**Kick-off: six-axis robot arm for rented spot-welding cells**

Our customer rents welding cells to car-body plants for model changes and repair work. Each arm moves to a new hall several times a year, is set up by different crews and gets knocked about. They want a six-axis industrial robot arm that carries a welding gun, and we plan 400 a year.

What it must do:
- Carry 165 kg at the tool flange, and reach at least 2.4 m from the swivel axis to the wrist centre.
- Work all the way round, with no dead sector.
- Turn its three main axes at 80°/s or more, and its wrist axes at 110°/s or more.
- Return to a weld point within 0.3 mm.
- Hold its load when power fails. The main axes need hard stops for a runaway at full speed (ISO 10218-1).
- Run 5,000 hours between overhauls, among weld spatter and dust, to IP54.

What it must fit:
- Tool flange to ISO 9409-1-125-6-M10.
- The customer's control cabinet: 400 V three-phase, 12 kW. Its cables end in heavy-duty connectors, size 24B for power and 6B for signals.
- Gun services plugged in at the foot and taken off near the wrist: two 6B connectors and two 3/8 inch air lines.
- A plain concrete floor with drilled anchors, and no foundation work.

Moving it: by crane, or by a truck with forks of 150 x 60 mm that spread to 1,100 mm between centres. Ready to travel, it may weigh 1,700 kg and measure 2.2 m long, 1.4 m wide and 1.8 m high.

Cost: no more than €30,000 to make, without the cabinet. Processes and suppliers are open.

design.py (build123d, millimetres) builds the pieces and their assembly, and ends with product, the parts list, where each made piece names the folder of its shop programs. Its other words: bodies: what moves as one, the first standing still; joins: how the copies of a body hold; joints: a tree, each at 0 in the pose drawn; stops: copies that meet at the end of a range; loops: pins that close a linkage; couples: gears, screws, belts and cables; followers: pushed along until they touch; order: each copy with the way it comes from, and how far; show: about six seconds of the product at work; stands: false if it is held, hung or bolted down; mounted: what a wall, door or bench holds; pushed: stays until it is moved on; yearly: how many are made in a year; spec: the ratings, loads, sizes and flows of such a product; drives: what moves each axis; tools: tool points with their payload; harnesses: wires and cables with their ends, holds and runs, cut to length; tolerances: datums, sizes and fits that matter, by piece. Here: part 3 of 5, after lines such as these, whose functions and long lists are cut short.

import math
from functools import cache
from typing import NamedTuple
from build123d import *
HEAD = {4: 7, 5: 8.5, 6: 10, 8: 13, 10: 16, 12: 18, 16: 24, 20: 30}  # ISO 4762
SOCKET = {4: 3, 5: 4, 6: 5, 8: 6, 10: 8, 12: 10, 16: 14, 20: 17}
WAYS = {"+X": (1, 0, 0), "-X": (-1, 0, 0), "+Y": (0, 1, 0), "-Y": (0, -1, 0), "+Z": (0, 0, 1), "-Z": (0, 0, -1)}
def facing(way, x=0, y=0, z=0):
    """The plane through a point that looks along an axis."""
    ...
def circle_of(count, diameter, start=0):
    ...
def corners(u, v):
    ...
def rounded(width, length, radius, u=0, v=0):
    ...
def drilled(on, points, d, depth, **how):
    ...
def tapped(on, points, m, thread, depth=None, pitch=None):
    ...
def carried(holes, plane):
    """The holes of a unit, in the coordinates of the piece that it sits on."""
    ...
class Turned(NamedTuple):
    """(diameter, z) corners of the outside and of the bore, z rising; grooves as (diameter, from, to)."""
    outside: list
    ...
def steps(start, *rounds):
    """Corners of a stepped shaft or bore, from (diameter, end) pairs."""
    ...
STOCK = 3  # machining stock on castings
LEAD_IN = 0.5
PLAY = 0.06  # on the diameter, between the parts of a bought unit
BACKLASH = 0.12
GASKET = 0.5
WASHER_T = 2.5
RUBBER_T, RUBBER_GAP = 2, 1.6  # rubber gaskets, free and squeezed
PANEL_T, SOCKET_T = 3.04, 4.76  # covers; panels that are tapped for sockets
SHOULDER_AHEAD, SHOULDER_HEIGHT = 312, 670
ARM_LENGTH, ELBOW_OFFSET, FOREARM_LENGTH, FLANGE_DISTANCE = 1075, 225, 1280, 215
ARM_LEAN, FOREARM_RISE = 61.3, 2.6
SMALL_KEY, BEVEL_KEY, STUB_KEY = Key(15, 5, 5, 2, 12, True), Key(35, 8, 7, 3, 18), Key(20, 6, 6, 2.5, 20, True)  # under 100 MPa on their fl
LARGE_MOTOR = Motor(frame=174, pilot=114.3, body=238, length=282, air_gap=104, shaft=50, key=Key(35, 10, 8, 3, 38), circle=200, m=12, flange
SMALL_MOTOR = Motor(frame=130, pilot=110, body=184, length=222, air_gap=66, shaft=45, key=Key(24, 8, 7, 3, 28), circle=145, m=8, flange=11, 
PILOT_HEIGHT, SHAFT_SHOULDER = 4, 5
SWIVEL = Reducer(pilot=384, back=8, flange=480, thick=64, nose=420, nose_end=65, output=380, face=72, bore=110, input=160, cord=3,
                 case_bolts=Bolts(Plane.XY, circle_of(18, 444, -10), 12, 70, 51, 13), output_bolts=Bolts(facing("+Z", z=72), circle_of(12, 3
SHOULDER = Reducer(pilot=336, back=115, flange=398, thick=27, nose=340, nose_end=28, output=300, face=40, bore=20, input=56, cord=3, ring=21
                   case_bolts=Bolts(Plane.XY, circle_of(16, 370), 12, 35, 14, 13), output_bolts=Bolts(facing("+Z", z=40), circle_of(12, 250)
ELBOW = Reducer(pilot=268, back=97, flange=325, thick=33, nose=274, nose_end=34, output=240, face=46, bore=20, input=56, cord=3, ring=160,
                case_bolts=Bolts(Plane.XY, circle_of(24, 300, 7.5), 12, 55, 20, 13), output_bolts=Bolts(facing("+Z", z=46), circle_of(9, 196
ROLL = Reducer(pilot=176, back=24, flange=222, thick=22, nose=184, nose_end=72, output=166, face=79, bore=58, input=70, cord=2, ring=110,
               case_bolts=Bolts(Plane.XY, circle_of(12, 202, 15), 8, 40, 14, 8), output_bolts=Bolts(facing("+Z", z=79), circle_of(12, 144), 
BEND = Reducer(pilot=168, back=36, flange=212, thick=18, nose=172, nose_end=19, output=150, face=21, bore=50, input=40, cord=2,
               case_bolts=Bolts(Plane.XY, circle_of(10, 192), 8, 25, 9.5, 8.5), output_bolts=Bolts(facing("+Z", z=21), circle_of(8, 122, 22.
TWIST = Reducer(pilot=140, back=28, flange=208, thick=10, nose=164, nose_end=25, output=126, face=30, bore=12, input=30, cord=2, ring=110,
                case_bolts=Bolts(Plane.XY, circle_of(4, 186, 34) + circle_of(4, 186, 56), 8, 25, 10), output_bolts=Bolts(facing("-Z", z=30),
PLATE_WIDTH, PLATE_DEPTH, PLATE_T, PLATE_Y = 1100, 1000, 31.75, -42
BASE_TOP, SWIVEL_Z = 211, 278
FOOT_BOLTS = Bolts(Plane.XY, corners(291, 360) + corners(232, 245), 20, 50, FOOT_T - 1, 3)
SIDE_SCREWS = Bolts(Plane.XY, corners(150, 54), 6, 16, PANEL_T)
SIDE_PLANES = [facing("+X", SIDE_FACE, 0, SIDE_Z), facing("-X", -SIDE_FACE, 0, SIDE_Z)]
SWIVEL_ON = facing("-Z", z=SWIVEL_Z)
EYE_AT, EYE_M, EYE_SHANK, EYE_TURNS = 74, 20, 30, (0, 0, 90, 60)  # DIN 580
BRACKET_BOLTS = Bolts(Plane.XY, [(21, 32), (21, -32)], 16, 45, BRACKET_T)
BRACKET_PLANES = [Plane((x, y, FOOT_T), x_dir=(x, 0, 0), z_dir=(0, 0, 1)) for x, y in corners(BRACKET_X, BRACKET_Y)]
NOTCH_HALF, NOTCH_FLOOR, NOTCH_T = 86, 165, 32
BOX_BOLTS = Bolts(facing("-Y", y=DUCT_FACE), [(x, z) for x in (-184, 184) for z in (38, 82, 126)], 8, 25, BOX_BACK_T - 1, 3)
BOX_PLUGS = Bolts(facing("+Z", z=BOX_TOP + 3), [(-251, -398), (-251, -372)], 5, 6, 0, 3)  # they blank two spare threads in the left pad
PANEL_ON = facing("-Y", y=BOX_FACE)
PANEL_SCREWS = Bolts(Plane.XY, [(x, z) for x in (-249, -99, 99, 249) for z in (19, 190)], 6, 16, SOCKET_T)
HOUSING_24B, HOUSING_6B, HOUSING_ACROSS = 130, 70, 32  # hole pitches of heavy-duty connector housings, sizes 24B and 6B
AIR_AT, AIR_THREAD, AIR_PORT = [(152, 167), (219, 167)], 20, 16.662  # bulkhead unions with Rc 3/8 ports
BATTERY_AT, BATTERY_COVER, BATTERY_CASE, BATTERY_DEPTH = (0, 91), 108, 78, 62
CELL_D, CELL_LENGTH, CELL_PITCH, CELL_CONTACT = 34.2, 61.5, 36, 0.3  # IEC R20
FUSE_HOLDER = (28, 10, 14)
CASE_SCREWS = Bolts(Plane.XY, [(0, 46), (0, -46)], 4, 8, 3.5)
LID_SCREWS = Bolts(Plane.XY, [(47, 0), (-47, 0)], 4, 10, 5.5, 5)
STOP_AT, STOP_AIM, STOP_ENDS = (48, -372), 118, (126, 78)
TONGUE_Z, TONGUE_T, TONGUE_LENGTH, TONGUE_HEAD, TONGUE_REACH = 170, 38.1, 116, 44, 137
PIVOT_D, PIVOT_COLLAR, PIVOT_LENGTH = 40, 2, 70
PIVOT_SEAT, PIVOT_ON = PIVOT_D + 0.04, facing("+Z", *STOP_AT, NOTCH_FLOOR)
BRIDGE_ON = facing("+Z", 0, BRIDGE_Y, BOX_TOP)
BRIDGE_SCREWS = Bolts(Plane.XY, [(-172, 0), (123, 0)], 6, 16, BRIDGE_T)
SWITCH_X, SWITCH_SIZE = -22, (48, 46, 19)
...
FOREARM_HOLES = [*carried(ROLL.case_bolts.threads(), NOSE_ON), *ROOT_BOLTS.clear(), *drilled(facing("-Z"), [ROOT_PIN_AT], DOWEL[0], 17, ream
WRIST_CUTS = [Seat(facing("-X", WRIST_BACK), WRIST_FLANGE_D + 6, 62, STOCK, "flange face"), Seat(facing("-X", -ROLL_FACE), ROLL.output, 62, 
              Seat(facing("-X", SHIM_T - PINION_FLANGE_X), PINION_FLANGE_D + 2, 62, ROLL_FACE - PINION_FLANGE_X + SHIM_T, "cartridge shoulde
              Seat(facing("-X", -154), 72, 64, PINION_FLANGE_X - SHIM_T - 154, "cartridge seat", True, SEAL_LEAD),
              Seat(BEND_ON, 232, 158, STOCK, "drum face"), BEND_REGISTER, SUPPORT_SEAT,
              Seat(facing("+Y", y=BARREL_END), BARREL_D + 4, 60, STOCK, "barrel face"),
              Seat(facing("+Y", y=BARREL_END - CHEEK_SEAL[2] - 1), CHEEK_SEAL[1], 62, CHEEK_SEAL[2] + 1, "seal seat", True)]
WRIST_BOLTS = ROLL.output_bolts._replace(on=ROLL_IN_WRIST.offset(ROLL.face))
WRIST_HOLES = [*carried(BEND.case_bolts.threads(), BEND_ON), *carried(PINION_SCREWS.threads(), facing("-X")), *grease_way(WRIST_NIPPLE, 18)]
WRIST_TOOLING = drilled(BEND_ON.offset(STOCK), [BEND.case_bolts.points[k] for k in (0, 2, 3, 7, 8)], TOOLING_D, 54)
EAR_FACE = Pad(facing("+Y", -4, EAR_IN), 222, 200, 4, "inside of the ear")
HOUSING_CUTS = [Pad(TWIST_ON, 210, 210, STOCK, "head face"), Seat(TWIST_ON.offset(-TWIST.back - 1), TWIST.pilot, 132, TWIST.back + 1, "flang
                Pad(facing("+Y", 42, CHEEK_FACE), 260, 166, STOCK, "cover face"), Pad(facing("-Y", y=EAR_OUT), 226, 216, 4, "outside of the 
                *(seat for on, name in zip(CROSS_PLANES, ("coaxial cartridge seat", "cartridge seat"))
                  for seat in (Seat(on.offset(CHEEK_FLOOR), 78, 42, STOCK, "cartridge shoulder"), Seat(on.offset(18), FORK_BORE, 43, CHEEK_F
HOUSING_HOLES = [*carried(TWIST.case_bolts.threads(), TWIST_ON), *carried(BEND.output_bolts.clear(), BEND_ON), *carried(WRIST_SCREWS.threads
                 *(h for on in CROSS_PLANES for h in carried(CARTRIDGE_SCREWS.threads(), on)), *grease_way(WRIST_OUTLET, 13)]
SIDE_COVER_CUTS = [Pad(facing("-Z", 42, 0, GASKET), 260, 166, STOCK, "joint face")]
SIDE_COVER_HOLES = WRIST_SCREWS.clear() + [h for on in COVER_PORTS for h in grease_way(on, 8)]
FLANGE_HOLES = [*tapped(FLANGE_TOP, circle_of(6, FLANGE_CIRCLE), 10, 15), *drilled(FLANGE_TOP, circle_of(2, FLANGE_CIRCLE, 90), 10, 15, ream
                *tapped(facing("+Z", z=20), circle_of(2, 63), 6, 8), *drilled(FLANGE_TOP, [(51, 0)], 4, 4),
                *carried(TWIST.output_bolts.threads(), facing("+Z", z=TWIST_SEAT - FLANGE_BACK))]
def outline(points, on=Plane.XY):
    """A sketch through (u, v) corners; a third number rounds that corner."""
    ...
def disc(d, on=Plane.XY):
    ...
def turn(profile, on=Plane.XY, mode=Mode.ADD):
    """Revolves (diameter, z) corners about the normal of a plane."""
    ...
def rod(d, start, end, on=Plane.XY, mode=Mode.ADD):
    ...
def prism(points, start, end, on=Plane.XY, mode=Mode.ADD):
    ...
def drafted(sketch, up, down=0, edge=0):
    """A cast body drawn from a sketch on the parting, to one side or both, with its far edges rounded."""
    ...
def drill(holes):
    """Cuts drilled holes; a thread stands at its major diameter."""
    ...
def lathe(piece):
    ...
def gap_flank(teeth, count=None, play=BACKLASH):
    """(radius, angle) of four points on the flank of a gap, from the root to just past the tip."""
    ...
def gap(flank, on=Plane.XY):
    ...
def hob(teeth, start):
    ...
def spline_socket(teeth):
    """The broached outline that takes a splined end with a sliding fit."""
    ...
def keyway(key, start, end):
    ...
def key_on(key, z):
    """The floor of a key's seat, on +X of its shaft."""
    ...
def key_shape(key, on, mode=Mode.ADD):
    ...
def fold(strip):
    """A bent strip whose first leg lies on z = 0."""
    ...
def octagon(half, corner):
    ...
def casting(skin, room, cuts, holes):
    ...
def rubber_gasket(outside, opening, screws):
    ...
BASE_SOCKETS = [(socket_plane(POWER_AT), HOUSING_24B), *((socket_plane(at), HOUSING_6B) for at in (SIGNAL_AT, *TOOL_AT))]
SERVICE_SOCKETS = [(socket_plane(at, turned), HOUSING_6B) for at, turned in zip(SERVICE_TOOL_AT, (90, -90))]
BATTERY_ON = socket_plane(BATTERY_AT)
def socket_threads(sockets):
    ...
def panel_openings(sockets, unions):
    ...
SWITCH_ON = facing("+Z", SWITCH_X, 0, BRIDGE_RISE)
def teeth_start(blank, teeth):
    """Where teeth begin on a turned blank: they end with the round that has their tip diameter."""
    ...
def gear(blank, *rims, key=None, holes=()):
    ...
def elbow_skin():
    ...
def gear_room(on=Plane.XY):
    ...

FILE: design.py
def elbow_room():
    inside, bore = ROOT_X - ELBOW_FRONT_T, ELBOW.pilot - 2 * STOCK
    with BuildPart() as room:
        prism([(GEARBOX_FRONT, 90, 12), (60, -148, 12), (inside, ELBOW_CHIN + 6, 12), (inside, ELBOW_TOP - 14, 12), (GEARBOX_FRONT, ELBOW_TOP - 14, 12)], ELBOW_WALL - ELBOW_RIGHT, -ELBOW_LEFT - ELBOW_WALL, Plane.XZ)
        fillet([e for f in room.faces().filter_by(Plane.XZ) for e in f.edges()], 6)
        prism([(-200, -200), (152, -200), (152, 154, 150), (-200, 154)], -200, 200, Plane.XZ, Mode.SUBTRACT)
        turn([(0, ELBOW_LEFT - 40), (ELBOW_WELL - 5, ELBOW_LEFT - 40), (ELBOW_WELL, ELBOW_LEFT), (ELBOW_WELL, 136), (bore, 143), (bore, ELBOW_SEAT), (bore - 5, ELBOW_SEAT + 40), (0, ELBOW_SEAT + 40)], facing("+Y"))
        extrude(gear_room(on_forearm("+X", GEARBOX_FLOOR)), GEARBOX_FLOOR - GEARBOX_FACE + 12, dir=(-1, 0, 0))
        turn([(0, GEARBOX_FRONT), (BEARING_BOSS + 8, GEARBOX_FRONT), (BEARING_BOSS - 8, BOSS_END, 6), (0, BOSS_END)], on_forearm("+X", 0), Mode.SUBTRACT)
        turn(solid_of(steps(GEARBOX_FLOOR - 1, (80, FRONT_FLOOR - STOCK), (BOSS_HOLE, BOSS_END + 1))), on_forearm("+X", 0))
        rod(144, inside - 10, ROOT_X + 12, on_forearm("+X", 0))
        prism(rounded(*SERVICE_WINDOW, 10), -ELBOW_FRONT_T - 10, 12, SERVICE_ON)
        for (x, z), way, wall in ((WAY_IN, "+Y", ELBOW_RIGHT), (WAY_OUT, "-Y", ELBOW_LEFT)):
            turn([(0, -24), (WAY_D, -24), (WAY_D, -1), (WAY_D - 2, 30), (0, 30)], facing(way, x, wall, z))
    return room.part


def make_elbow_housing():
    return casting(elbow_skin(), elbow_room(), ELBOW_CUTS, ELBOW_HOLES + ELBOW_TOOLING)


def gear_cover_skin():
    return drafted(outline(COVER_OUTLINE, Plane.XY.offset(STOCK - GASKET)), 0, COVER_T + 2 * STOCK)


def gear_cover_room():
    with BuildPart() as room:
        for spot, d in zip(MOTOR_SPOTS, (102, 102, 73)):
            turn([(0, 5), (d, 5), (d + 2, -35), (0, -35)], facing("+Z", *spot))
    return room.part


def make_gear_cover():
    return casting(gear_cover_skin(), gear_cover_room(), COVER_CUTS, COVER_HOLES)


def make_gearbox_gasket():
    with BuildPart() as gasket:
        prism(COVER_OUTLINE, -GASKET, 0)
        extrude(gear_room(), -GASKET, mode=Mode.SUBTRACT)
        drill(COVER_BOLTS.clear() + drilled(Plane.XY, COVER_DOWELS, DOWEL[0] + 1, GASKET, flat=True))
    return gasket.part


def make_service_panel():
    with BuildPart() as panel:
        prism(rounded(*SERVICE_PANEL, 5), 0, SOCKET_T)
        panel_openings(SERVICE_SOCKETS, [*SERVICE_AIR_AT, SERVICE_BLANK_AT])
        drill(SERVICE_SCREWS.clear() + socket_threads(SERVICE_SOCKETS))
    return panel.part


def make_service_panel_gasket():
    return rubber_gasket(rounded(*SERVICE_PANEL, 5), outline(rounded(*SERVICE_WINDOW, 10)), SERVICE_SCREWS)


UPPER_PLATE_HOLES = UPPER_SCREWS.clear()
UPPER_PLATE_THREADS = carried(CLAMP_SCREWS.threads(), PLATE_CLAMP_ON)
UPPER_NOTCH = (-20, 71, -53, 21)  # the foot is cut away for the harness: x from, to; y from, to


def make_upper_plate():
    x0, x1, y0, y1 = UPPER_NOTCH
    with BuildPart() as plate:
        fold(UPPER_PLATE)
        prism([(x0, y0), (x1, y0, 30), (x1, y1, 30), (x0, y1)], 0, UPPER_PLATE.t, mode=Mode.SUBTRACT)
        drill(UPPER_PLATE_HOLES + UPPER_PLATE_THREADS)
    return plate.part


def forearm_skin():
    with BuildPart() as skin:
        turn([(0, -SPIGOT - STOCK), (ROOT_PILOT + 2 * STOCK, -SPIGOT - STOCK), (ROOT_PILOT + 2 * STOCK, -STOCK), (ROOT_D, -STOCK), *FOREARM_OUTSIDE[1:-1],
              (FOREARM_OUTSIDE[-1][0], TUBE_LENGTH + STOCK), (0, TUBE_LENGTH + STOCK)])
    return skin.part


def forearm_room():
    with BuildPart() as room:
        turn([(0, -14), (FOREARM_ROOM[0][0], -14), *FOREARM_ROOM[1:-1], (FOREARM_ROOM[-1][0], TUBE_LENGTH + 8), (0, TUBE_LENGTH + 8)])
    return room.part


def make_forearm():
    land, *span = WASHER_LAND
    with BuildPart() as forearm:
        add(forearm_skin())
        add(forearm_room(), mode=Mode.SUBTRACT)
        turn(FOREARM_ENDS.profile(), mode=Mode.INTERSECT)
        turn([(land, span[0]), (ROOT_D + 2, span[0]), (ROOT_D + 2, span[1]), (land, span[1])], mode=Mode.SUBTRACT)
        rounds = forearm.edges().filter_by(GeomType.CIRCLE)
        chamfer([e for e in rounds if (round(2 * e.radius), round(e.arc_center.Z, 1)) in (NOSE_RIM, ROOT_RIM, WASHER_RIM)], LEAD_IN)
        drill(FOREARM_HOLES)
    return forearm.part


def make_roll_gear():
    return gear(ROLL_GEAR, WHEEL_TEETH, OUTER_SPLINE)


def make_bend_gear():
    return gear(BEND_GEAR, WHEEL_TEETH, MIDDLE_SPLINE)


def make_roll_pinion():
    return gear(ROLL_PINION, PINION_TEETH, key=SMALL_MOTOR.key)


def make_bend_pinion():
    return gear(BEND_PINION, PINION_TEETH, key=SMALL_MOTOR.key)


COUPLING_HOLES = tapped(SET_SCREW_ON, [(0, 0)], 6, 11)


def make_coupling():
    with BuildPart() as coupling:
        add(gear(COUPLING, INNER_SPLINE, holes=COUPLING_HOLES))
        rod(*COUPLING_RELIEF, mode=Mode.SUBTRACT)
        keyway(SMALL_MOTOR.key, 0, COUPLING_RELIEF[1])
    return coupling.part


def drive_tube(tube):
    d, bore, start, end = tube
    with BuildPart() as piece:
        rod(d, SLEEVE_LENGTH, end - start - SLEEVE_LENGTH)
        rod(bore, 0, end - start, mode=Mode.SUBTRACT)
    return piece.part


def make_outer_drive_tube():
    return drive_tube(OUTER_TUBE)


def make_middle_drive_tube():
    return drive_tube(MIDDLE_TUBE)


def make_inner_drive_tube():
    return drive_tube(INNER_TUBE)


def spline_sleeve(blank, teeth):
    with BuildPart() as sleeve:
        lathe(blank)
        prism(spline_socket(teeth), 0, SLEEVE_LENGTH, mode=Mode.SUBTRACT)
    return sleeve.part


def make_outer_spline_sleeve():
    return spline_sleeve(OUTER_SLEEVE, OUTER_SPLINE)


def make_middle_spline_sleeve():
    return spline_sleeve(MIDDLE_SLEEVE, MIDDLE_SPLINE)


def make_inner_spline_sleeve():
    return spline_sleeve(INNER_SLEEVE, INNER_SPLINE)


def make_steady_bush():
    with BuildPart() as bush:
        lathe(STEADY_BUSH)
    return bush.part


# ---------------------------------------------------------------- wrist

def wrist_skin():
    with BuildPart() as skin:
        turn([(0, WRIST_BACK - STOCK), (WRIST_FLANGE_D, WRIST_BACK - STOCK), (WRIST_FLANGE_D, WRIST_FLANGE_X - 1, 3), (112, WRIST_FLANGE_X + 3, 10), (80, WRIST_FLANGE_X + 22), (0, WRIST_FLANGE_X + 22)], facing("+X"))
        prism(rounded(*WRIST_NECK, -3), WRIST_FLANGE_X - 5, 0, Plane.YZ)
        turn(WRIST_DRUM, facing("+Y", y=BEND_SEAT))
        turn([(0, -6), (24, -6), (20, 0), (0, 0)], WRIST_NIPPLE)
    return skin.part


def wrist_room():
    floor = BEND_SEAT + BEND.back + 2
    with BuildPart() as room:
        turn([(0, WRIST_BACK - 8), (66, WRIST_BACK - 8), (66, -158), (NECK_ROOM - 2, -152), (NECK_ROOM - 2, 0), (0, 0)], facing("+X"))
        turn([(0, BEND_SEAT - 8), (BEND.pilot - 2 * STOCK, BEND_SEAT - 8), (BEND.pilot - 2 * STOCK, floor), (NECK_ROOM + 2, floor + 6, 4), (NECK_ROOM + 2, 11), (63, 18), (63, BARREL_END + 8), (0, BARREL_END + 8)], facing("+Y"))
    return room.part


def make_wrist_body():
    return casting(wrist_skin(), wrist_room(), WRIST_CUTS, WRIST_HOLES + WRIST_TOOLING + WRIST_BOLTS.clear())


def housing_skin():
    with BuildPart() as ear:
        with BuildSketch(Plane.XZ):
            Circle(EAR_D / 2)
            Rectangle(TWIST_SEAT, EAR_BRIDGE, align=(Align.MIN, Align.CENTER))
        extrude(amount=150)
        add(drafted(outline(EAR_PLAN), 100, 100), mode=Mode.INTERSECT)
    with BuildPart() as cheek:
        prism(CHEEK_OUTLINE, CHEEK_IN - 1, CHEEK_FACE + STOCK, facing("+Y"))
        add(drafted(outline([(-74, CHEEK_IN), (158.5, CHEEK_IN), (158.5, 120), (-74, 120)]), 80, 80), mode=Mode.INTERSECT)
    with BuildPart() as head:
        loft([outline(octagon(HEAD_HALF - HEAD_TAPER, HEAD_CORNER), Plane.YZ.offset(HEAD_BACK)), outline(octagon(HEAD_HALF, HEAD_CORNER), Plane.YZ.offset(HEAD_FULL))])
        prism(octagon(HEAD_HALF, HEAD_CORNER), HEAD_FULL, TWIST_SEAT + STOCK, Plane.YZ)
        add(drafted(outline([(HEAD_BACK, -HEAD_HALF - 1.5), (180, -HEAD_HALF - 1.5), (180, HEAD_HALF + 1.5), (HEAD_BACK, HEAD_HALF + 1.5)]), 100, 100), mode=Mode.INTERSECT)
    with BuildPart() as chamber:
        prism([(CROSS_X - CHAMBER_D / 2, -CHAMBER_D / 2, 31), (HEAD_FULL, -CHAMBER_D / 2), (HEAD_FULL, CHAMBER_D / 2), (CROSS_X - CHAMBER_D / 2, CHAMBER_D / 2, 31)], -40, CHEEK_IN + 5, facing("+Y"))
        add(drafted(outline([(50, -34), (150, -34), (150, 70), (50, 70)]), 40, 40), mode=Mode.INTERSECT)
    with BuildPart() as skin:
        add([head.part, ear.part, cheek.part, chamber.part])
        turn([(0, -7), (24, -7), (20, 0), (0, 0)], WRIST_OUTLET)
    return skin.part


def cheek_room(on):
    with BuildSketch(on) as room:
        with Locations((CROSS_X / 2, 0)):
            SlotCenterToCenter(CROSS_X, CHEEK_ROOM)
    return room.sketch


def housing_room():
    floor = TWIST_SEAT - TWIST.back - 2
    with BuildPart() as room:
        extrude(cheek_room(facing("+Y", y=CHEEK_FLOOR + 2)), CHEEK_FACE - CHEEK_FLOOR + 6)
        fillet(room.faces().sort_by(Axis.Y)[0].edges(), 4)
        rod(44, CHEEK_IN - 3, CHEEK_FACE, CROSS_PLANES[0])
        turn([(0, -27), (CHAMBER_ROOM, -27, 8), (CHAMBER_ROOM, 27), (44, 31), (44, CHEEK_FACE), (0, CHEEK_FACE)], CROSS_PLANES[1])
        turn([(0, CROSS_X), (CHAMBER_ROOM - 1, CROSS_X), (CHAMBER_ROOM - 1, floor), (TWIST.pilot - 2 * STOCK, floor), (TWIST.pilot - 2 * STOCK, TWIST_SEAT + 8), (0, TWIST_SEAT + 8)], facing("+X"))
    return room.part


def make_bend_housing():
    return casting(housing_skin(), housing_room(), [*HOUSING_CUTS, EAR_FACE], HOUSING_HOLES)


def side_cover_skin():
    return drafted(outline(CHEEK_OUTLINE, Plane.XY.offset(GASKET - STOCK)), SIDE_COVER_T + STOCK - GASKET, edge=6)


def side_cover_room():
    return drafted(cheek_room(Plane.XY.offset(-STOCK)), SIDE_COVER_ROOM + STOCK, edge=3)


def make_wrist_side_cover():
    return casting(side_cover_skin(), side_cover_room(), SIDE_COVER_CUTS, SIDE_COVER_HOLES)


def make_wrist_gasket():
    with BuildPart() as gasket:
        prism(CHEEK_OUTLINE, 0, GASKET)
        extrude(cheek_room(Plane.XY), GASKET, mode=Mode.SUBTRACT)
        drill(WRIST_SCREWS.clear())
    return gasket.part


def make_pinion_cartridge():
    with BuildPart() as cartridge:
        lathe(PINION_CARTRIDGE)
        drill(PINION_SCREWS.clear())
    return cartridge.part


def make_cartridge_shim():
    with BuildPart() as shim:
        with BuildSketch():
            Circle(PINION_FLANGE_D / 2)
            Circle(36.5, mode=Mode.SUBTRACT)
            with Locations(*PINION_SCREWS.points):
                Circle(2.5, mode=Mode.SUBTRACT)
        extrude(amount=SHIM_T)
    return shim.part


def make_pilot_spacer():
    with BuildPart() as spacer:
        lathe(PILOT_SPACER)
    return spacer.part


def make_centring_pin():
    with BuildPart() as pin:
        lathe(CENTRING_PIN)
        drill(PULL_THREAD)
    return pin.part


def make_cross_cartridge():
    with BuildPart() as cartridge:
        lathe(CROSS_CARTRIDGE)
        drill(CARTRIDGE_SCREWS.clear())
    return cartridge.part


def shaft(blank, key, seats, spline=None):
    with BuildPart() as piece:
        lathe(blank)
        for z in seats:
            key_shape(key, key_on(key, z), Mode.SUBTRACT)
        if spline:
            hob(spline, teeth_start(blank, spline))
    return piece.part


def make_bend_shaft():
    return shaft(BEND_SHAFT, BEVEL_KEY, [LONG_KEY_AT], MIDDLE_SPLINE)


def make_twist_shaft():
    return shaft(TWIST_SHAFT, SMALL_KEY, [BEVEL_KEY_AT], INNER_SPLINE)


def make_cross_shaft():
    return shaft(CROSS_SHAFT, SMALL_KEY, [BEVEL_KEY_AT, GEAR_KEY_AT])


def make_cross_gear():
    return gear(CROSS_GEAR, CROSS_TEETH, key=SMALL_KEY)


def make_tool_flange():
    with BuildPart() as flange:
        lathe(TOOL_FLANGE)
        drill(FLANGE_HOLES)
    return flange.part


# ---------------------------------------------------------------- harness hardware

def make_clamp_strap():
    with BuildPart() as strap:
        fold(CLAMP_STRAP)
        drill(CLAMP_SCREWS.clear())
    return strap.part


RISER_HOLES = RISER_SCREWS._replace(grip=RISER_SIZE[2]).clear()


def make_clamp_riser():
    with BuildPart() as riser:
        Box(*RISER_SIZE, align=(Align.CENTER, Align.CENTER, Align.MIN))
        drill(RISER_HOLES)
    return riser.part


CARRIER_HOLES = CARRIER_SCREWS.clear() + carried(CLAMP_SCREWS.threads(), facing("-Y", 0, -CARRIER_SIZE[2] / 2, CARRIER_SIZE[1] / 2))


def make_clamp_carrier():
    length, width, height = CARRIER_SIZE
    with BuildPart() as carrier:
        Box(length, height, width, align=(Align.CENTER, Align.CENTER, Align.MIN))
        drill(CARRIER_HOLES)
    return carrier.part


def make_cable_guard():
    with BuildPart() as guard:
        fold(CABLE_GUARD)
        drill(GUARD_SCREWS.clear())
    return guard.part


# ---------------------------------------------------------------- bought: motors and reducers

BRAKE_LENGTH, END_SHIELD, CAP_T = 38, 14, 18


def rotor_profile(motor, play=0.0):
    magnets = END_SHIELD + BRAKE_LENGTH + 12 - motor.body
    return steps(-motor.body - 10 - play, (12 + play, -motor.body), (25 + play, magnets - play), (motor.air_gap + 25 * play, play - 34), (motor.key.shaft + 6 + play, SHAFT_SHOULDER))


def solid_of(corners):
    return [(0, corners[0][1]), *corners, (0, corners[-1][1])]


def seal_groove(bore, cord, on=Plane.XY):
    turn([(bore, 0), (bore + 2.6 * cord, 0), (bore + 2.6 * cord, 0.78 * cord), (bore, 0.78 * cord)], on, Mode.SUBTRACT)


def make_stator(motor):
    half, keep = motor.frame / 2, motor.circle / 2 - HEAD[motor.m] / 2 - 3
    with BuildPart() as stator:
        prism(octagon(half, 0.1 * half), -motor.flange, 0)
        prism(octagon(half, motor.frame - keep * math.sqrt(2)), -motor.body, -motor.flange)
        chamfer(stator.faces().sort_by(Axis.Z)[0].edges(), 5)
        turn([(0, 0), (motor.pilot - 0.04, 0), (motor.pilot - 0.04, PILOT_HEIGHT - 1), (motor.pilot - 2, PILOT_HEIGHT), (0, PILOT_HEIGHT)])
        turn(solid_of(steps(-20, (40, -14), (30, 0))), motor.power_socket)
        turn([(20, -12), (24, -12), (24, 0), (20, 0)], motor.power_socket, Mode.SUBTRACT)
        turn(solid_of(rotor_profile(motor, PLAY)), mode=Mode.SUBTRACT)
        rod(motor.air_gap + 20, END_SHIELD - motor.body, END_SHIELD + BRAKE_LENGTH - motor.body, mode=Mode.SUBTRACT)
        seal_groove(*MOTOR_RING, facing("-Z"))
        drill(motor.bolts.clear())
    return stator.part


def make_rotor(motor):
    with BuildPart() as rotor:
        turn(solid_of([*rotor_profile(motor), (motor.key.shaft - 0.02, SHAFT_SHOULDER), (motor.key.shaft - 0.02, motor.shaft - 1), (motor.key.shaft - 2, motor.shaft)]))
        key_shape(motor.key, key_on(motor.key, (motor.shaft + SHAFT_SHOULDER) / 2))
        drill(shaft_end(motor))
    return rotor.part


def shaft_end(motor):
    return tapped(facing("+Z", z=motor.shaft), [(0, 0)], 8, 19)


def make_brake(motor):
    with BuildPart() as brake:
        lathe(Turned(steps(END_SHIELD - motor.body, (motor.air_gap + 20, END_SHIELD + BRAKE_LENGTH - motor.body)), steps(END_SHIELD - motor.body, (25.4, END_SHIELD + BRAKE_LENGTH - motor.body))))
    return brake.part


def make_encoder(motor):
    half = motor.frame / 2 - 5
    with BuildPart() as cap:
        prism(octagon(half, 0.62 * half), -motor.body - CAP_T, -motor.body)
        turn([(0, -motor.length), (76, -motor.length, 6), (88, -motor.body), (0, -motor.body)])
        prism(rounded(34, 36, 3), -half + 20, 0, motor.encoder_socket)
        for spot in circle_of(4, 1.75 * half, 45):  # the cap's ribs, and the heads of its screws
            prism([(30, 0), (0.75 * half, 0), (30, 14)], -2, 2, Plane((0, 0, -motor.body - CAP_T), x_dir=(*spot, 0), z_dir=(-spot[1], spot[0], 0)))
            rod(8, 0, 4, facing("-Z", *spot, -motor.body - CAP_T))
        turn([(8, -9), (12, -9), (12, 0), (8, 0)], motor.encoder_socket, Mode.SUBTRACT)
        rod(13, -motor.body - 11, -motor.body, mode=Mode.SUBTRACT)
    return cap.part


MOTOR_RING = (118, 2)


def has_adapter(unit):
    """The shoulder and elbow reducers close their case with a flange for the motor."""
    return unit in (SHOULDER, ELBOW)


def spigot(d):
    """What goes into a register: h7 on the small ones, f7 on the large."""
    return d - (0.04 if d < 300 else 0.12)


def carrier_profile(unit, play=0.0):
    rear = 26 - unit.back - play if has_adapter(unit) else -unit.back
    journal, third = min(unit.output, unit.pilot - 22), (unit.nose_end - rear) / 3
    waist = journal - (5 if unit is TWIST else 30)
    return steps(rear, (journal + play, rear + third + play), (waist + play, unit.nose_end - third - play), (spigot(unit.output) + play, unit.face))


def input_profile(unit, play=0.0):
    if has_adapter(unit):
        return steps(SHAFT_SHOULDER - unit.back, (unit.input + play, 66 - unit.back), (unit.input + 10 + play, 86 - unit.back + play))
    return steps(-unit.back, (unit.input + play, 10 - unit.back - play), (unit.input + 10 + play, 30 - unit.back + play), (unit.input + play, 42 - unit.back + play))


def motor_on(unit):
    return facing("+Z", z=-unit.back)

def case_threads(unit):
    if unit is SWIVEL:
        return grease_way(SWIVEL_DRAIN, 12, 54)
    if unit is SHOULDER:
        return carried(LARGE_MOTOR.bolts.threads(), motor_on(unit)) + nipple_hole(SHOULDER_OUTLET, 12, 54)
    if unit is ELBOW:
        return carried(LARGE_MOTOR.bolts.threads(), motor_on(unit)) + grease_way(ELBOW_OUTLET, 12, 48)
    if unit is ROLL:
        return nipple_hole(ROLL_NIPPLE, 10, 34) + grease_way(ROLL_OUTLET, 10, 20)
    return grease_way(TWIST_NIPPLE, 9, 14) + grease_way(TWIST_OUTLET, 9, 14) + TWIST_PASSAGES if unit is TWIST else []


def make_reducer_case(unit):
    with BuildPart() as case:
        lathe(Turned(steps(-unit.back, (spigot(unit.pilot), 0), (unit.flange, unit.thick), (unit.nose, unit.nose_end))))
        if unit is TWIST:
            prism(corners(87, 87), -unit.back, unit.nose_end, mode=Mode.INTERSECT)
            for port in (TWIST_NIPPLE, TWIST_OUTLET):
                rod(PORT_BOSS[0], -PORT_BOSS[1], 0, port)
        turn(solid_of(carrier_profile(unit, PLAY)), mode=Mode.SUBTRACT)
        if has_adapter(unit):
            rod(LARGE_MOTOR.pilot, -unit.back, 0, mode=Mode.SUBTRACT)
        seal_groove(unit.pilot + 3, unit.cord)
        drill(case_threads(unit) + unit.case_bolts.clear())
    return case.part


def make_reducer_output(unit):
    with BuildPart() as carrier:
        lathe(Turned(carrier_profile(unit)))
        turn(solid_of(input_profile(unit, PLAY)), mode=Mode.SUBTRACT)
        rod(unit.bore, unit.face - CENTRING_DEPTH - 0.5 if unit is BEND else -unit.back, unit.face, mode=Mode.SUBTRACT)
        if unit.ring:
            seal_groove(unit.ring, unit.cord, facing("-Z", z=unit.face))
        if unit is SWIVEL:
            rod(CABLE_TUBE.outside[0][0] + 1, unit.face - CABLE_TUBE.outside[1][1], unit.face, mode=Mode.SUBTRACT)
        drill(unit.output_bolts.clear() if unit is TWIST else unit.output_bolts.threads())
    return carrier.part


INPUT_THREADS = carried(CENTRE_SCREWS.threads(), facing("-Z", z=CENTRE_SCREWS.on.origin.Z - SWIVEL.back - INPUT_HUB))
STUB_END = BEND_SEAT + SHORT_SEAT[0] + 0.5
STUB_THREAD = tapped(facing("-Z", z=STUB_END), [(0, 0)], 8, 21)
TWIST_STUB_THREAD = tapped(facing("-Z", z=CROSS_X - TWIST_SEAT + SMALL_SEAT[0] + 0.5), [(0, 0)], 5, 12)


def make_reducer_input(unit):
    with BuildPart() as piece:
        turn(solid_of(input_profile(unit)))
        if has_adapter(unit):
            rod(LARGE_MOTOR.key.shaft, -unit.back, LARGE_MOTOR.shaft + 2 - unit.back, mode=Mode.SUBTRACT)
            keyway(LARGE_MOTOR.key, -unit.back, LARGE_MOTOR.shaft - unit.back)
        elif unit is SWIVEL:
            rod(unit.input - 0.04, -unit.back - INPUT_HUB, -unit.back)
            rod(INPUT_BORE, -50, 50, mode=Mode.SUBTRACT)
            drill(INPUT_THREADS)
        elif unit is ROLL:
            start = -unit.back - SPLINE_NECK - OUTER_SPLINE.width
            lathe(Turned(steps(start, (OUTER_SPLINE.tip, start + OUTER_SPLINE.width), (47, -unit.back))))
            hob(OUTER_SPLINE, start)
            rod(40.5, start, 50, mode=Mode.SUBTRACT)
        elif unit is BEND:
            turn(solid_of(steps(STUB_END, (STUB_KEY.shaft - 0.02, BEND_SEAT + SHORT_SEAT[1]), (32, -unit.back))))
            key_shape(STUB_KEY, key_on(STUB_KEY, BEND_SEAT + sum(SHORT_SEAT) / 2))
            drill(STUB_THREAD)
        else:
            apex = CROSS_X - TWIST_SEAT
            turn(solid_of(steps(apex + SMALL_SEAT[0] + 0.5, (14.98, apex + SMALL_SEAT[1]), (24, -unit.back))))
            key_shape(SMALL_KEY, key_on(SMALL_KEY, apex + BEVEL_KEY_AT))
            drill(TWIST_STUB_THREAD)
    return piece.part


def rod_end(reach):
    """An eye round Z, with its neck along X."""
    rod(EYE_D, 2 - EYE_WIDTH / 2, EYE_WIDTH / 2 - 2)
    rod(40, -EYE_WIDTH / 2, EYE_WIDTH / 2)
    prism(corners(21, EYE_WIDTH / 2 - 2), *sorted((0, reach)), Plane.YZ)
    rod(PIN_D, -EYE_WIDTH, EYE_WIDTH, mode=Mode.SUBTRACT)


def make_balancer_cylinder():
    back, front = SPRING_BODY
    with BuildPart() as cylinder:
        rod_end(back)
        turn([(0, back), (SPRING_D, back, 8), (SPRING_D, front, 8), (0, front)], Plane.YZ)
        turn(solid_of(steps(SPRING_FLOOR, (SPRING_BORE + PLAY, SPRING_FLOOR + SPRING_PISTON + SPRING_STROKE), (SPRING_ROD + PLAY, front))), Plane.YZ, Mode.SUBTRACT)
    return cylinder.part


def make_balancer_rod():
    piston = SPRING_FLOOR - SPRING_SHUT
    with BuildPart() as piece:
        rod_end(-60)
        turn(solid_of(steps(piston, (SPRING_BORE, piston + SPRING_PISTON), (SPRING_ROD, -55))), Plane.YZ)
    return piece.part


def make_mitre_gear(teeth, seat, key, recess, boss):
    """A straight mitre gear: the apex is the origin, the body lies on +Z, a gap on +X."""
    cone = teeth.module * teeth.count / math.sqrt(2)
    toe = 1 - teeth.width / cone
    spot = lambda height, f=1: (f * (cone + height) * math.sqrt(2), f * (cone - height) / math.sqrt(2))
    tip, root = teeth.module, -1.4 * teeth.module
    flank = gap_flank(teeth, teeth.count * math.sqrt(2), 2 * BACKLASH)
    with BuildPart() as one:
        loft([gap([(r * f, a) for r, a in flank], Plane((0, 0, f * cone * math.sqrt(2)), x_dir=(1, 0, -1), z_dir=(1, 0, 1))) for f in (toe - 0.02, 1.02)], ruled=True)
    with BuildPart() as wheel:
        turn([(key.shaft, seat[0]), (recess, seat[0]), (recess, spot(root, toe)[1]), spot(root, toe), spot(tip, toe), spot(tip), spot(root),
              (boss + 10, spot(root)[1] + 3), (boss + 10, seat[1] - 1), (boss, seat[1] - 1), (boss, seat[1]), (key.shaft, seat[1])])
        add([one.part.rotate(Axis.Z, 360 * k / teeth.count) for k in range(teeth.count)], mode=Mode.SUBTRACT)
        keyway(key, *seat)
    return wheel.part


# ---------------------------------------------------------------- bought: small parts

def make_bearing(bore, outside, width):
    """The inner ring with its row of balls as a ridge, and the outer ring with their track."""
    race, ball = bore + 0.32 * (outside - bore), 0.4 * (outside - bore)
    track = lambda play: steps(0, (race + play, 0.3 * width - play / 2), (race + ball + play, 0.7 * width + play / 2), (race + play, width))
    broken = lambda d, edge: [(d + 2 * edge, 0), (d, abs(edge)), (d, width - abs(edge)), (d + 2 * edge, width)]
    with BuildPart() as inner:
        turn(track(0) + broken(bore, 0.3)[::-1])
    with BuildPart() as outer:
        turn(broken(outside, -0.3) + track(PLAY)[::-1])
    return inner.part, outer.part


@cache
def make_cap_screw(m, length, washer=0):
    """ISO 4762; with a washer, this is captive and its underside is the origin."""
    under = WASHER_T if washer else 0
    with BuildPart() as screw:
        turn([(0, -length), (m - 1.2, -length), (m, 0.6 - length), (m, 0), *([(washer, 0), (washer, under)] if washer else []),
              (HEAD[m], under), (HEAD[m], under + 0.9 * m), (HEAD[m] - 0.2 * m, under + m), (0, under + m)])
        prism(circle_of(6, SOCKET[m] / math.cos(math.pi / 6)), under + 0.45 * m, under + m, mode=Mode.SUBTRACT)
    return screw.part


def make_set_screw(m, length):
    with BuildPart() as screw:
        lathe(Turned(steps(-length, (m, 0))))
        prism(circle_of(6, 0.58 * m), -m / 2, 0, mode=Mode.SUBTRACT)
    return screw.part


def make_pin(d, length):
    with BuildPart() as pin:
        turn([(0, 0), (0.8 * d, 0), (d, 0.1 * d), (d, length - 0.1 * d), (0.8 * d, length), (0, length)])
    return pin.part


def make_diamond_pin():
    d, length = DOWEL
    with BuildPart() as pin:
        add(make_pin(d, length))
        extrude(disc(d + 2, Plane.XY) - (outline(DIAMOND) & disc(DIAMOND_D, Plane.XY)), length / 2, dir=WAYS["+Z"], mode=Mode.SUBTRACT)
    return pin.part


def make_wave_spring():
    inner, outer = (d / 2 for d in WAVE_SPRING)
    rise, sections = (WAVE_ROOM - WAVE_T) / 2 + WAVE_SET, 12
    with BuildPart() as wave:
        loft([outline([(r, WAVE_ROOM / 2 + rise * math.sin(2 * math.pi * k / sections) + side * WAVE_T / 2) for r, side in ((inner, -1), (outer, -1), (outer, 1), (inner, 1))],
                      Plane.XZ.rotated((0, 0, 360 * k / sections / WAVES))) for k in range(sections + 1)])
    with BuildPart() as spring:
        add([wave.part.rotate(Axis.Z, 360 * k / WAVES) for k in range(WAVES)])
    return spring.part


def make_key(key):
    with BuildPart() as piece:
        key_shape(key, Plane.XY)
    return piece.part


def make_clip():
    with BuildPart() as clip:
        with BuildSketch():
            Circle(11.5)
            Circle(CLIP_GROOVE / 2, mode=Mode.SUBTRACT)
            Rectangle(12, 10.4, align=(Align.MIN, Align.CENTER), mode=Mode.SUBTRACT)
        extrude(amount=CLIP_T)
    return clip.part


def make_lock_nut():
    with BuildPart() as nut:
        turn([(35, 0), (40, 0), (52, 2), (52, 8), (35, 8)])
        with PolarLocations(26, 4):
            Box(4, 5, 20, mode=Mode.SUBTRACT)
    return nut.part


def make_o_ring(bore, cord):
    with BuildPart() as ring:
        Torus((bore + cord) / 2, cord / 2)
    return ring.part


def make_lip_seal(shaft, outside, width):
    """Its open side, toward the grease, is z = 0."""
    across = outside - shaft
    with BuildPart() as seal:
        turn([(outside + 0.2, 0), (outside + 0.2, width), (shaft + 0.2 * across, width), (shaft - 0.4, 0.35 * width), (shaft + 0.15 * across, 0.1 * width),
              (shaft + 0.35 * across, 0.7 * width), (outside - 0.25 * across, 0.7 * width), (outside - 0.25 * across, 0)])
    return seal.part


def make_eyebolt():
    with BuildPart() as eye:
        turn([(0, -EYE_SHANK), (EYE_M, -EYE_SHANK), (EYE_M, 0), (40, 0), (40, 5), (20, 14), (0, 14)])
        with Locations(Plane.XZ * Pos(0, 36)):
            Torus(28, 8)
    return eye.part


def make_bumper(d):
    with BuildPart() as bumper:
        turn([(0, -15), (BUMPER_M, -15), (BUMPER_M, 0), (d, 0), (d, BUMPER_T, 3), (0, BUMPER_T)])
    return bumper.part


def make_nipple():
    with BuildPart() as nipple:
        turn([(0, -7), (NIPPLE_M, -7), (NIPPLE_M, 0), (5, 5.5), (4.5, 7), (7, 8.5, 1.5), (3, 11), (0, 11)])
        prism(circle_of(6, 12.7), 0, 4)
    return nipple.part


def make_socket(pitch, lid=0):
    """Bulkhead housing of a heavy-duty connector with its lever; lid: the height of its cap."""
    with BuildPart() as housing:
        prism(rounded(43, pitch + 10, 4), 0, 4)
        prism(rounded(41, pitch - 11, 5), 4, 25)
        if lid:
            prism(rounded(43, pitch - 9, 6), 25, 25 + lid)
            chamfer(housing.faces().sort_by(Axis.Z)[-1].edges(), 2)
        prism([(-20, 10), (-24, 10), (-26, 28), (-23, 28), (-20, 18)], -pitch / 4, pitch / 4, Plane.XZ)
        rod(6, -pitch / 2 + 4, pitch / 2 - 4, facing("+Y", z=16))
        prism(rounded(34, pitch - 20, 3), 0, 25, mode=Mode.SUBTRACT)
        drill(socket_screws(pitch).clear())
    return housing.part


INSERT_BACK = 12


def make_insert(pitch):
    with BuildPart() as insert:
        prism(rounded(34, pitch - 20, 3), -INSERT_BACK, 24.5)
        prism(rounded(27, pitch - 28, 2), 18, 24.5, mode=Mode.SUBTRACT)
        with BuildSketch(Plane.XY.offset(18)):
            with GridLocations(6, 8, 4, round((pitch - 36) / 8)):
                Circle(1.25)
        extrude(amount=5.5)
    return insert.part


UNION_BACK = 22


def make_air_union(port=AIR_PORT):
    with BuildPart() as union:
        prism(circle_of(6, 29), 0, 9 if port else 5)
        rod(AIR_THREAD, -UNION_BACK if port else -12, 0)
        if port:
            rod(22, 9, 13)
            turn([(0, -UNION_BACK), (8, -UNION_BACK), (8, 2), (port, 3), (port, 13), (0, 13)], mode=Mode.SUBTRACT)
    return union.part


def make_union_nut():
    with BuildPart() as nut:
        prism(circle_of(6, 27.7), 0, 5)
        rod(AIR_THREAD, 0, 5, mode=Mode.SUBTRACT)
    return nut.part


def make_battery_case():
    with BuildPart() as case:
        prism(octagon(BATTERY_COVER / 2 - 1, 10), 0, CASE_SCREWS.grip)
        prism(rounded(BATTERY_CASE, BATTERY_CASE, 12), -BATTERY_DEPTH, 0)
        drill(drilled(facing("+Z", z=CASE_SCREWS.grip), corners(CELL_PITCH / 2, CELL_PITCH / 2), CELL_D + 0.6, CELL_LENGTH + CELL_CONTACT, flat=True) + CASE_SCREWS.clear() + LID_SCREWS.clear())
    return case.part


def make_battery_cover():
    with BuildPart() as cover:
        prism([(*p, 5) for p in octagon(BATTERY_COVER / 2, 11)], CASE_SCREWS.grip, 10)
        fillet(cover.faces().sort_by(Axis.Z)[-1].edges(), 1.5)
        for y in (CELL_PITCH / 2, -CELL_PITCH / 2):  # contact bridges
            prism(rounded(CELL_PITCH + 12, 12, 2, 0, y), CASE_SCREWS.grip - CELL_CONTACT, CASE_SCREWS.grip)
        drill(LID_SCREWS.clear() + drilled(facing("-Z"), CASE_SCREWS.points, 9, 8, flat=True))
    return cover.part


def make_cell():
    with BuildPart() as cell:
        lathe(Turned(steps(0, (CELL_D, CELL_LENGTH - 1.5), (9, CELL_LENGTH))))
    return cell.part


def make_zone_switch():
    with BuildPart() as switch:
        prism(rounded(*SWITCH_SIZE[:2], 3), -SWITCH_SIZE[2], 0)
        drill(SWITCH_SCREWS.threads())
    return switch.part


def make_switch_head():
    with BuildPart() as head:
        prism(rounded(40, 44, 6, 0, SWITCH_SIZE[1] / 2 + 22), -44, -4)
        fillet(head.faces().sort_by(Axis.Z)[-1].edges(), 4)
        for x in (-10, 10):  # the heads of its screws
            rod(8, -4, 0, facing("+Z", x, SWITCH_SIZE[1] / 2 + 26))
    return head.part


def make_grease_plug():
    with BuildPart() as plug:
        rod(NIPPLE_M, -7, 0)
        rod(19, 0, 3)
        prism(circle_of(6, 22), 3, 14)
    return plug.part


def make_relief_valve():
    with BuildPart() as valve:
        turn([(4, -7), (NIPPLE_M, -7), (NIPPLE_M, 0), (14, 0), (14, 9), (16, 9), (16, 16, 3), (0, 16), (0, 8), (4, 8)])
        prism(circle_of(6, 19.6), 0, 6)
        rod(4, -7, 8, mode=Mode.SUBTRACT)
    return valve.part


def make_gland():
    with BuildPart() as gland:
        turn([(0, -9), (GLAND_M, -9), (GLAND_M, 0), (26, 0), (26, 30, 8), (0, 30)])
        prism(circle_of(6, 31.2), 0, 18)
        rod(SWITCH_CABLE, -9, 30, mode=Mode.SUBTRACT)
    return gland.part


def make_liner(bore):
    with BuildPart() as liner:
        prism(rounded(LINER, LINER + 0.4, 3, 0, LINER / 2 + 0.2), -LINER_LENGTH / 2, LINER_LENGTH / 2, Plane.XZ)
        for edge in (LINER_LENGTH / 2, -LINER_LENGTH / 2 - LINER_LIP):
            prism(rounded(LINER + 2 * STRAP_T, LINER + STRAP_T, 5, 0, (LINER + STRAP_T) / 2), edge, edge + LINER_LIP, Plane.XZ)
        rod(bore, -LINER, LINER, facing("+Y", z=LINER / 2), Mode.SUBTRACT)
    return liner.part


def make_tie_mount():
    with BuildPart() as mount:
        prism(rounded(*TIE_MOUNT[:2], 3), 0, TIE_MOUNT[2])
        prism(rounded(9, 2, 0.5, 0, TIE_MOUNT[2] - 2.7), -TIE_MOUNT[0], TIE_MOUNT[0], Plane.YZ, Mode.SUBTRACT)
        drill(TIE_SCREW.clear())
    return mount.part


def make_push_mount():
    with BuildPart() as mount:
        prism(rounded(*TIE_MOUNT[:2], 3), 0, PUSH_MOUNT_T)
        prism(rounded(9, 2, 0.5, 0, PUSH_MOUNT_T / 2), -TIE_MOUNT[0], TIE_MOUNT[0], Plane.YZ, Mode.SUBTRACT)
        turn([(0, -ELBOW_WALL - 4), (PUSH_STEM - 2, -ELBOW_WALL - 4), (PUSH_STEM + 1, -ELBOW_WALL), (PUSH_STEM - 0.2, -ELBOW_WALL), (PUSH_STEM - 0.2, 0), (0, 0)])
        prism(corners(1, PUSH_STEM), -ELBOW_WALL - 4, -1, mode=Mode.SUBTRACT)
    return mount.part


def make_grommet(bore, wall):
    with BuildPart() as grommet:
        turn([(bore, -wall - 3, 1), (WAY_D + 4, -wall - 3), (WAY_D + 6, -wall), (WAY_D, -wall), (WAY_D, 0), (WAY_D + 8, 0), (WAY_D + 8, 4, 2), (bore, 4, 1)])
    return grommet.part


def make_stack_grommet():
    bore, plug = SWIVEL_SLEEVE + 1, STACK_BORE + 0.6
    with BuildPart() as grommet:
        turn([(bore, 0, 1), (plug - 12, 0), (plug - 12, -12), (plug - 2, -12), (plug, -10), (plug, 0), (STACK_D, 0), (STACK_D, 4, 2), (bore, 4, 1)])
    return grommet.part


def make_fuse_holder():
    with BuildPart() as holder:
        prism(rounded(*FUSE_HOLDER[:2], 2), 0, FUSE_HOLDER[2])
    return holder.part


# ---------------------------------------------------------------- where the links stand

BASE = Pos(0, 0, PLATE_T)
ARM = BASE * Pos(0, -SHOULDER_AHEAD, SHOULDER_HEIGHT) * Rot(0, 0, -90) * Rot(0, -90 - ARM_LEAN, 0)
UPPER = ARM * Pos(ARM_LENGTH, 0, 0) * Rot(0, 90 + ARM_LEAN - FOREARM_RISE, 0)
WRIST = UPPER * Pos(FOREARM_LENGTH, 0, ELBOW_OFFSET)


def at(link, plane):
    return link * plane.location


def along_forearm(x):
    return at(UPPER, on_forearm("+X", x))


def in_mesh(angle, wheel, pinion):
    """The turn of a pinion that lies at this angle from an unturned wheel."""
    return Rot(0, 0, angle * (1 + wheel.count / pinion.count) + 180 + 180 / pinion.count)


def mitre(axis, toward, x=0, teeth=None):
    """A mitre gear on that axis with a gap, or with teeth a tooth, toward its mate."""
    return at(WRIST, Plane((x, 0, 0), x_dir=WAYS[toward], z_dir=WAYS[axis])) * Rot(0, 0, 180 / teeth.count if teeth else 0)


SWIVEL_AT, SHOULDER_AT, ELBOW_AT = at(BASE, SWIVEL_ON), at(BASE, SHOULDER_ON), at(UPPER, ELBOW_ON)
SHOULDER_OUT, ELBOW_OUT = at(ARM, SHOULDER_IN_ARM), at(ARM, ELBOW_IN_ARM)
ROLL_AT, BEND_AT, TWIST_AT = along_forearm(NOSE_X), at(WRIST, BEND_ON), at(WRIST, TWIST_ON)
CENTRE_GEAR_AT = BASE * Pos(0, 0, SWIVEL_Z + SWIVEL.back + INPUT_HUB - CENTRE_SCREWS.on.origin.Z)
LARGE_MOTORS = [at(BASE, SWIVEL_MOTOR_ON), at(SHOULDER_AT, motor_on(SHOULDER)) * Rot(0, 0, -90), at(ELBOW_AT, motor_on(ELBOW))]
SMALL_MOTORS = [along_forearm(MOTOR_FACE) * Pos(*spot) * Rot(0, 0, turned) for spot, turned in zip(MOTOR_SPOTS, MOTOR_TURNS)]
LARGE_ROTORS = [BASE * Pos(SWIVEL_MOTOR_ON.origin) * in_mesh(SWIVEL_MOTOR_ANGLE, CENTRE_TEETH, SWIVEL_TEETH) * Rot(180, 0, 0), *LARGE_MOTORS[1:]]
SMALL_ROTORS = [*(along_forearm(MOTOR_FACE) * Pos(*spot) * in_mesh(angle, WHEEL_TEETH, PINION_TEETH) for spot, angle in zip(MOTOR_SPOTS, (ROLL_MOTOR_ANGLE, BEND_MOTOR_ANGLE))), along_forearm(MOTOR_FACE)]
ON_SHAFT = Pos(0, 0, SHAFT_SHOULDER)
BEND_SHAFT_AT, BEND_BEVEL_AT = mitre("-X", "+Y"), mitre("-Y", "-X", teeth=LARGE_BEVEL)
TWIST_SHAFT_AT = mitre("-X", "+Y")
CROSS_PHASE = 180 / CROSS_TEETH.count - 180 / SMALL_BEVEL.count
CROSS_SHAFTS = [mitre("+Y", "-X", teeth=SMALL_BEVEL), mitre("+Y", "+X", CROSS_X) * Rot(0, 0, CROSS_PHASE)]
TWIST_BEVEL_AT = mitre("+X", "+Y", CROSS_X, SMALL_BEVEL) * Rot(0, 0, -CROSS_PHASE)
CARTRIDGES = [at(WRIST, on) for on in CROSS_PLANES]
PANEL_AT, SERVICE_AT = at(BASE, PANEL_ON.offset(RUBBER_GAP)), at(UPPER, SERVICE_ON.offset(RUBBER_GAP))
BASE_COVERS, UPPER_PLATE_AT, BRIDGE_AT = [at(BASE, on.offset(RUBBER_GAP)) for on in SIDE_PLANES], at(UPPER, UPPER_PLATE_ON), at(BASE, BRIDGE_ON)
BALANCER_PINS = [at(BASE, ANCHOR_ON), at(ARM, CRANK_ON)]
ANCHOR_EYE, CRANK_EYE = ((p * Pos(0, 0, PIN_COLLAR + (EYE_WIDTH + EYE_PLAY) / 2)).position for p in BALANCER_PINS)
CYLINDER_AT, ROD_AT = (Plane(eye, x_dir=CRANK_EYE - ANCHOR_EYE, z_dir=(1, 0, 0)).location for eye in (ANCHOR_EYE, CRANK_EYE))
SOCKETS = [*(at(PANEL_AT, on) for on, _ in BASE_SOCKETS), *(at(SERVICE_AT, on) for on, _ in SERVICE_SOCKETS)]
UNIONS = [*(PANEL_AT * Pos(*p, SOCKET_T) for p in AIR_AT), *(SERVICE_AT * Pos(*p, SOCKET_T) for p in [*SERVICE_AIR_AT, SERVICE_BLANK_AT])]
BATTERY, BRACKETS = at(PANEL_AT, BATTERY_ON), [at(BASE, on) for on in BRACKET_PLANES]
STOP_LEVER = at(BASE, PIVOT_ON.offset(PIVOT_COLLAR)) * Rot(0, 0, STOP_AIM)
TONGUE_AT = STOP_LEVER * Pos(0, 0, TONGUE_Z - NOTCH_FLOOR - PIVOT_COLLAR)
CLAMPS = [at(BASE, BASE_CLAMP_ON), at(BASE, RISER_ON.offset(RISER_SIZE[2])), at(BASE, LEDGE_CLAMP_ON), *(at(ARM, on) for on in ARM_CLAMPS),
          at(UPPER_PLATE_AT, PLATE_CLAMP_ON), at(UPPER, TAIL_CLAMP_ON)]
TIE_MOUNTS, PUSH_MOUNT_AT = [at(BASE, on) for on in TIE_PLANES], at(UPPER, PUSH_MOUNT_ON)
GROMMET_AT = at(UPPER, facing("-Y", WAY_OUT[0], ELBOW_LEFT, WAY_OUT[1]))
TRUNK_GROMMET_AT = at(UPPER, facing("+Y", WAY_IN[0], ELBOW_RIGHT + 2, WAY_IN[1]))
FUSE_AT = at(BATTERY, facing("-X", -BATTERY_CASE / 2, -8, -30))


def ring_at(place, unit):
    return place * Pos(0, 0, 0.39 * unit.cord)


def face_ring_at(place, unit):
    return place * Pos(0, 0, unit.face - 0.39 * unit.cord)

# each kind of cap screw: its pattern, and the places of the pattern
SCREWS = {
    "Foot bolt": (FOOT_BOLTS, [BASE]),
    "Pocket bolt": (BRACKET_BOLTS, BRACKETS),
    "Base cover screw": (SIDE_SCREWS, BASE_COVERS),
    "Box bolt": (BOX_BOLTS, [BASE]),
    "Box blanking screw": (BOX_PLUGS, [BASE]),
    "Base panel screw": (PANEL_SCREWS, [PANEL_AT]),
    "Power socket screw": (socket_screws(HOUSING_24B), SOCKETS[:1]),
    "Socket screw": (socket_screws(HOUSING_6B), SOCKETS[1:]),
    "Battery case screw": (CASE_SCREWS, [BATTERY]),
    "Battery cover screw": (LID_SCREWS, [BATTERY]),
    "Bridge screw": (BRIDGE_SCREWS, [BRIDGE_AT]),
    "Switch screw": (SWITCH_SCREWS, [at(BRIDGE_AT, SWITCH_ON)]),
    "Dog bolt": (DOG_BOLTS, [at(BASE, DOG_ON)]),
    "Cam bolt": (CAM_BOLTS, [at(BASE, CAM_ON)]),
    "Centre gear screw": (CENTRE_SCREWS, [CENTRE_GEAR_AT]),
    "Swivel case bolt": (SWIVEL.case_bolts, [SWIVEL_AT]),
    "Swivel output bolt": (SWIVEL.output_bolts, [SWIVEL_AT]),
    "Shoulder case bolt": (SHOULDER.case_bolts, [SHOULDER_AT]),
    "Shoulder output bolt": (SHOULDER.output_bolts, [SHOULDER_OUT]),
    "Elbow case bolt": (ELBOW.case_bolts, [ELBOW_AT]),
    "Elbow output bolt": (ELBOW.output_bolts, [ELBOW_OUT]),
    "Roll case bolt": (ROLL.case_bolts, [ROLL_AT]),
    "Roll output bolt": (ROLL.output_bolts, [ROLL_AT]),
    "Bend case bolt": (BEND.case_bolts, [BEND_AT]),
    "Bend output bolt": (BEND.output_bolts, [BEND_AT]),
    "Twist case bolt": (TWIST.case_bolts, [TWIST_AT]),
    "Twist output bolt": (TWIST.output_bolts, [TWIST_AT]),
    "Large motor bolt": (LARGE_MOTOR.bolts, LARGE_MOTORS),
    "Small motor bolt": (SMALL_MOTOR.bolts, SMALL_MOTORS),
    "Arm cover screw": (ARM_COVER_SCREWS, [at(ARM, ARM_COVER_ON)]),
    "Hub blanking screw": (HUB_PLUGS, [ARM]),
    "Arm blanking screw": (TOP_PLUG, [ARM]),
    "Gear cover bolt": (COVER_BOLTS, [along_forearm(GEARBOX_FACE)]),
    "Root bolt": (ROOT_BOLTS, [along_forearm(ROOT_X)]),
    "Service panel screw": (SERVICE_SCREWS, [SERVICE_AT]),
    "Upper plate screw": (UPPER_SCREWS, [UPPER_PLATE_AT]),
    "Cartridge screw": (CARTRIDGE_SCREWS, CARTRIDGES),
    "Pinion cartridge screw": (PINION_SCREWS, [BEND_SHAFT_AT]),
    "Side cover screw": (WRIST_SCREWS, [at(WRIST, SIDE_COVER_ON)]),
    "Clamp screw": (CLAMP_SCREWS, CLAMPS[:1] + CLAMPS[2:]),
    "Riser screw": (RISER_SCREWS, [at(BASE, RISER_ON)]),
    "Carrier screw": (CARRIER_SCREWS, [at(BASE, CARRIER_ON)]),
    "Guard screw": (GUARD_SCREWS, [at(BASE, GUARD_ON)]),
    "Earth screw": (EARTH_SCREW, [BASE]),
    "Tie mount screw": (TIE_SCREW, TIE_MOUNTS),
}


def shank(bolts):
    return bolts.length - (WASHER_T if bolts.washer else 0)


def screws(name):
    bolts, frames = SCREWS[name]
    return [place * make_cap_screw(bolts.m, shank(bolts), bolts.washer) for place in bolts.places(*frames)]


def each(places, piece):
    return [place * piece for place in places]


def stations(place, *heights):
    return [place * Pos(0, 0, z) for z in heights]


def tube_ends(tube):
    return [along_forearm(tube[2]), along_forearm(tube[3]) * Rot(180, 0, 0)]


GEAR_BEARINGS = [along_forearm(x) for x in (FRONT_BEARING_X, ROLL_GEAR_X, BEND_GEAR_X)]
PINION_BEARINGS = stations(BEND_SHAFT_AT, LONG_SEAT[1], ROLL_FACE - PINION_BEARING[2])
NOSE_BEARING_AT, PILOT_BEARING_AT = stations(BEND_SHAFT_AT, SMALL_SEAT[1], BEND_SHAFT.outside[-1][1] - INNER_BEARING[2])
BEND_SEALS = [along_forearm(BEND_SEAL_X - BEND_SEAL[2]), *stations(BEND_SHAFT_AT, PINION_SEAL_AT - BEND_SEAL[2])]
CROSS_BEARINGS = [p for place in CARTRIDGES for p in stations(place, SMALL_SEAT[1], CROSS_GEAR.outside[0][1] - CROSS_BEARING[2])]
SMALL_BEVELS = [TWIST_SHAFT_AT, *CROSS_SHAFTS, TWIST_BEVEL_AT]
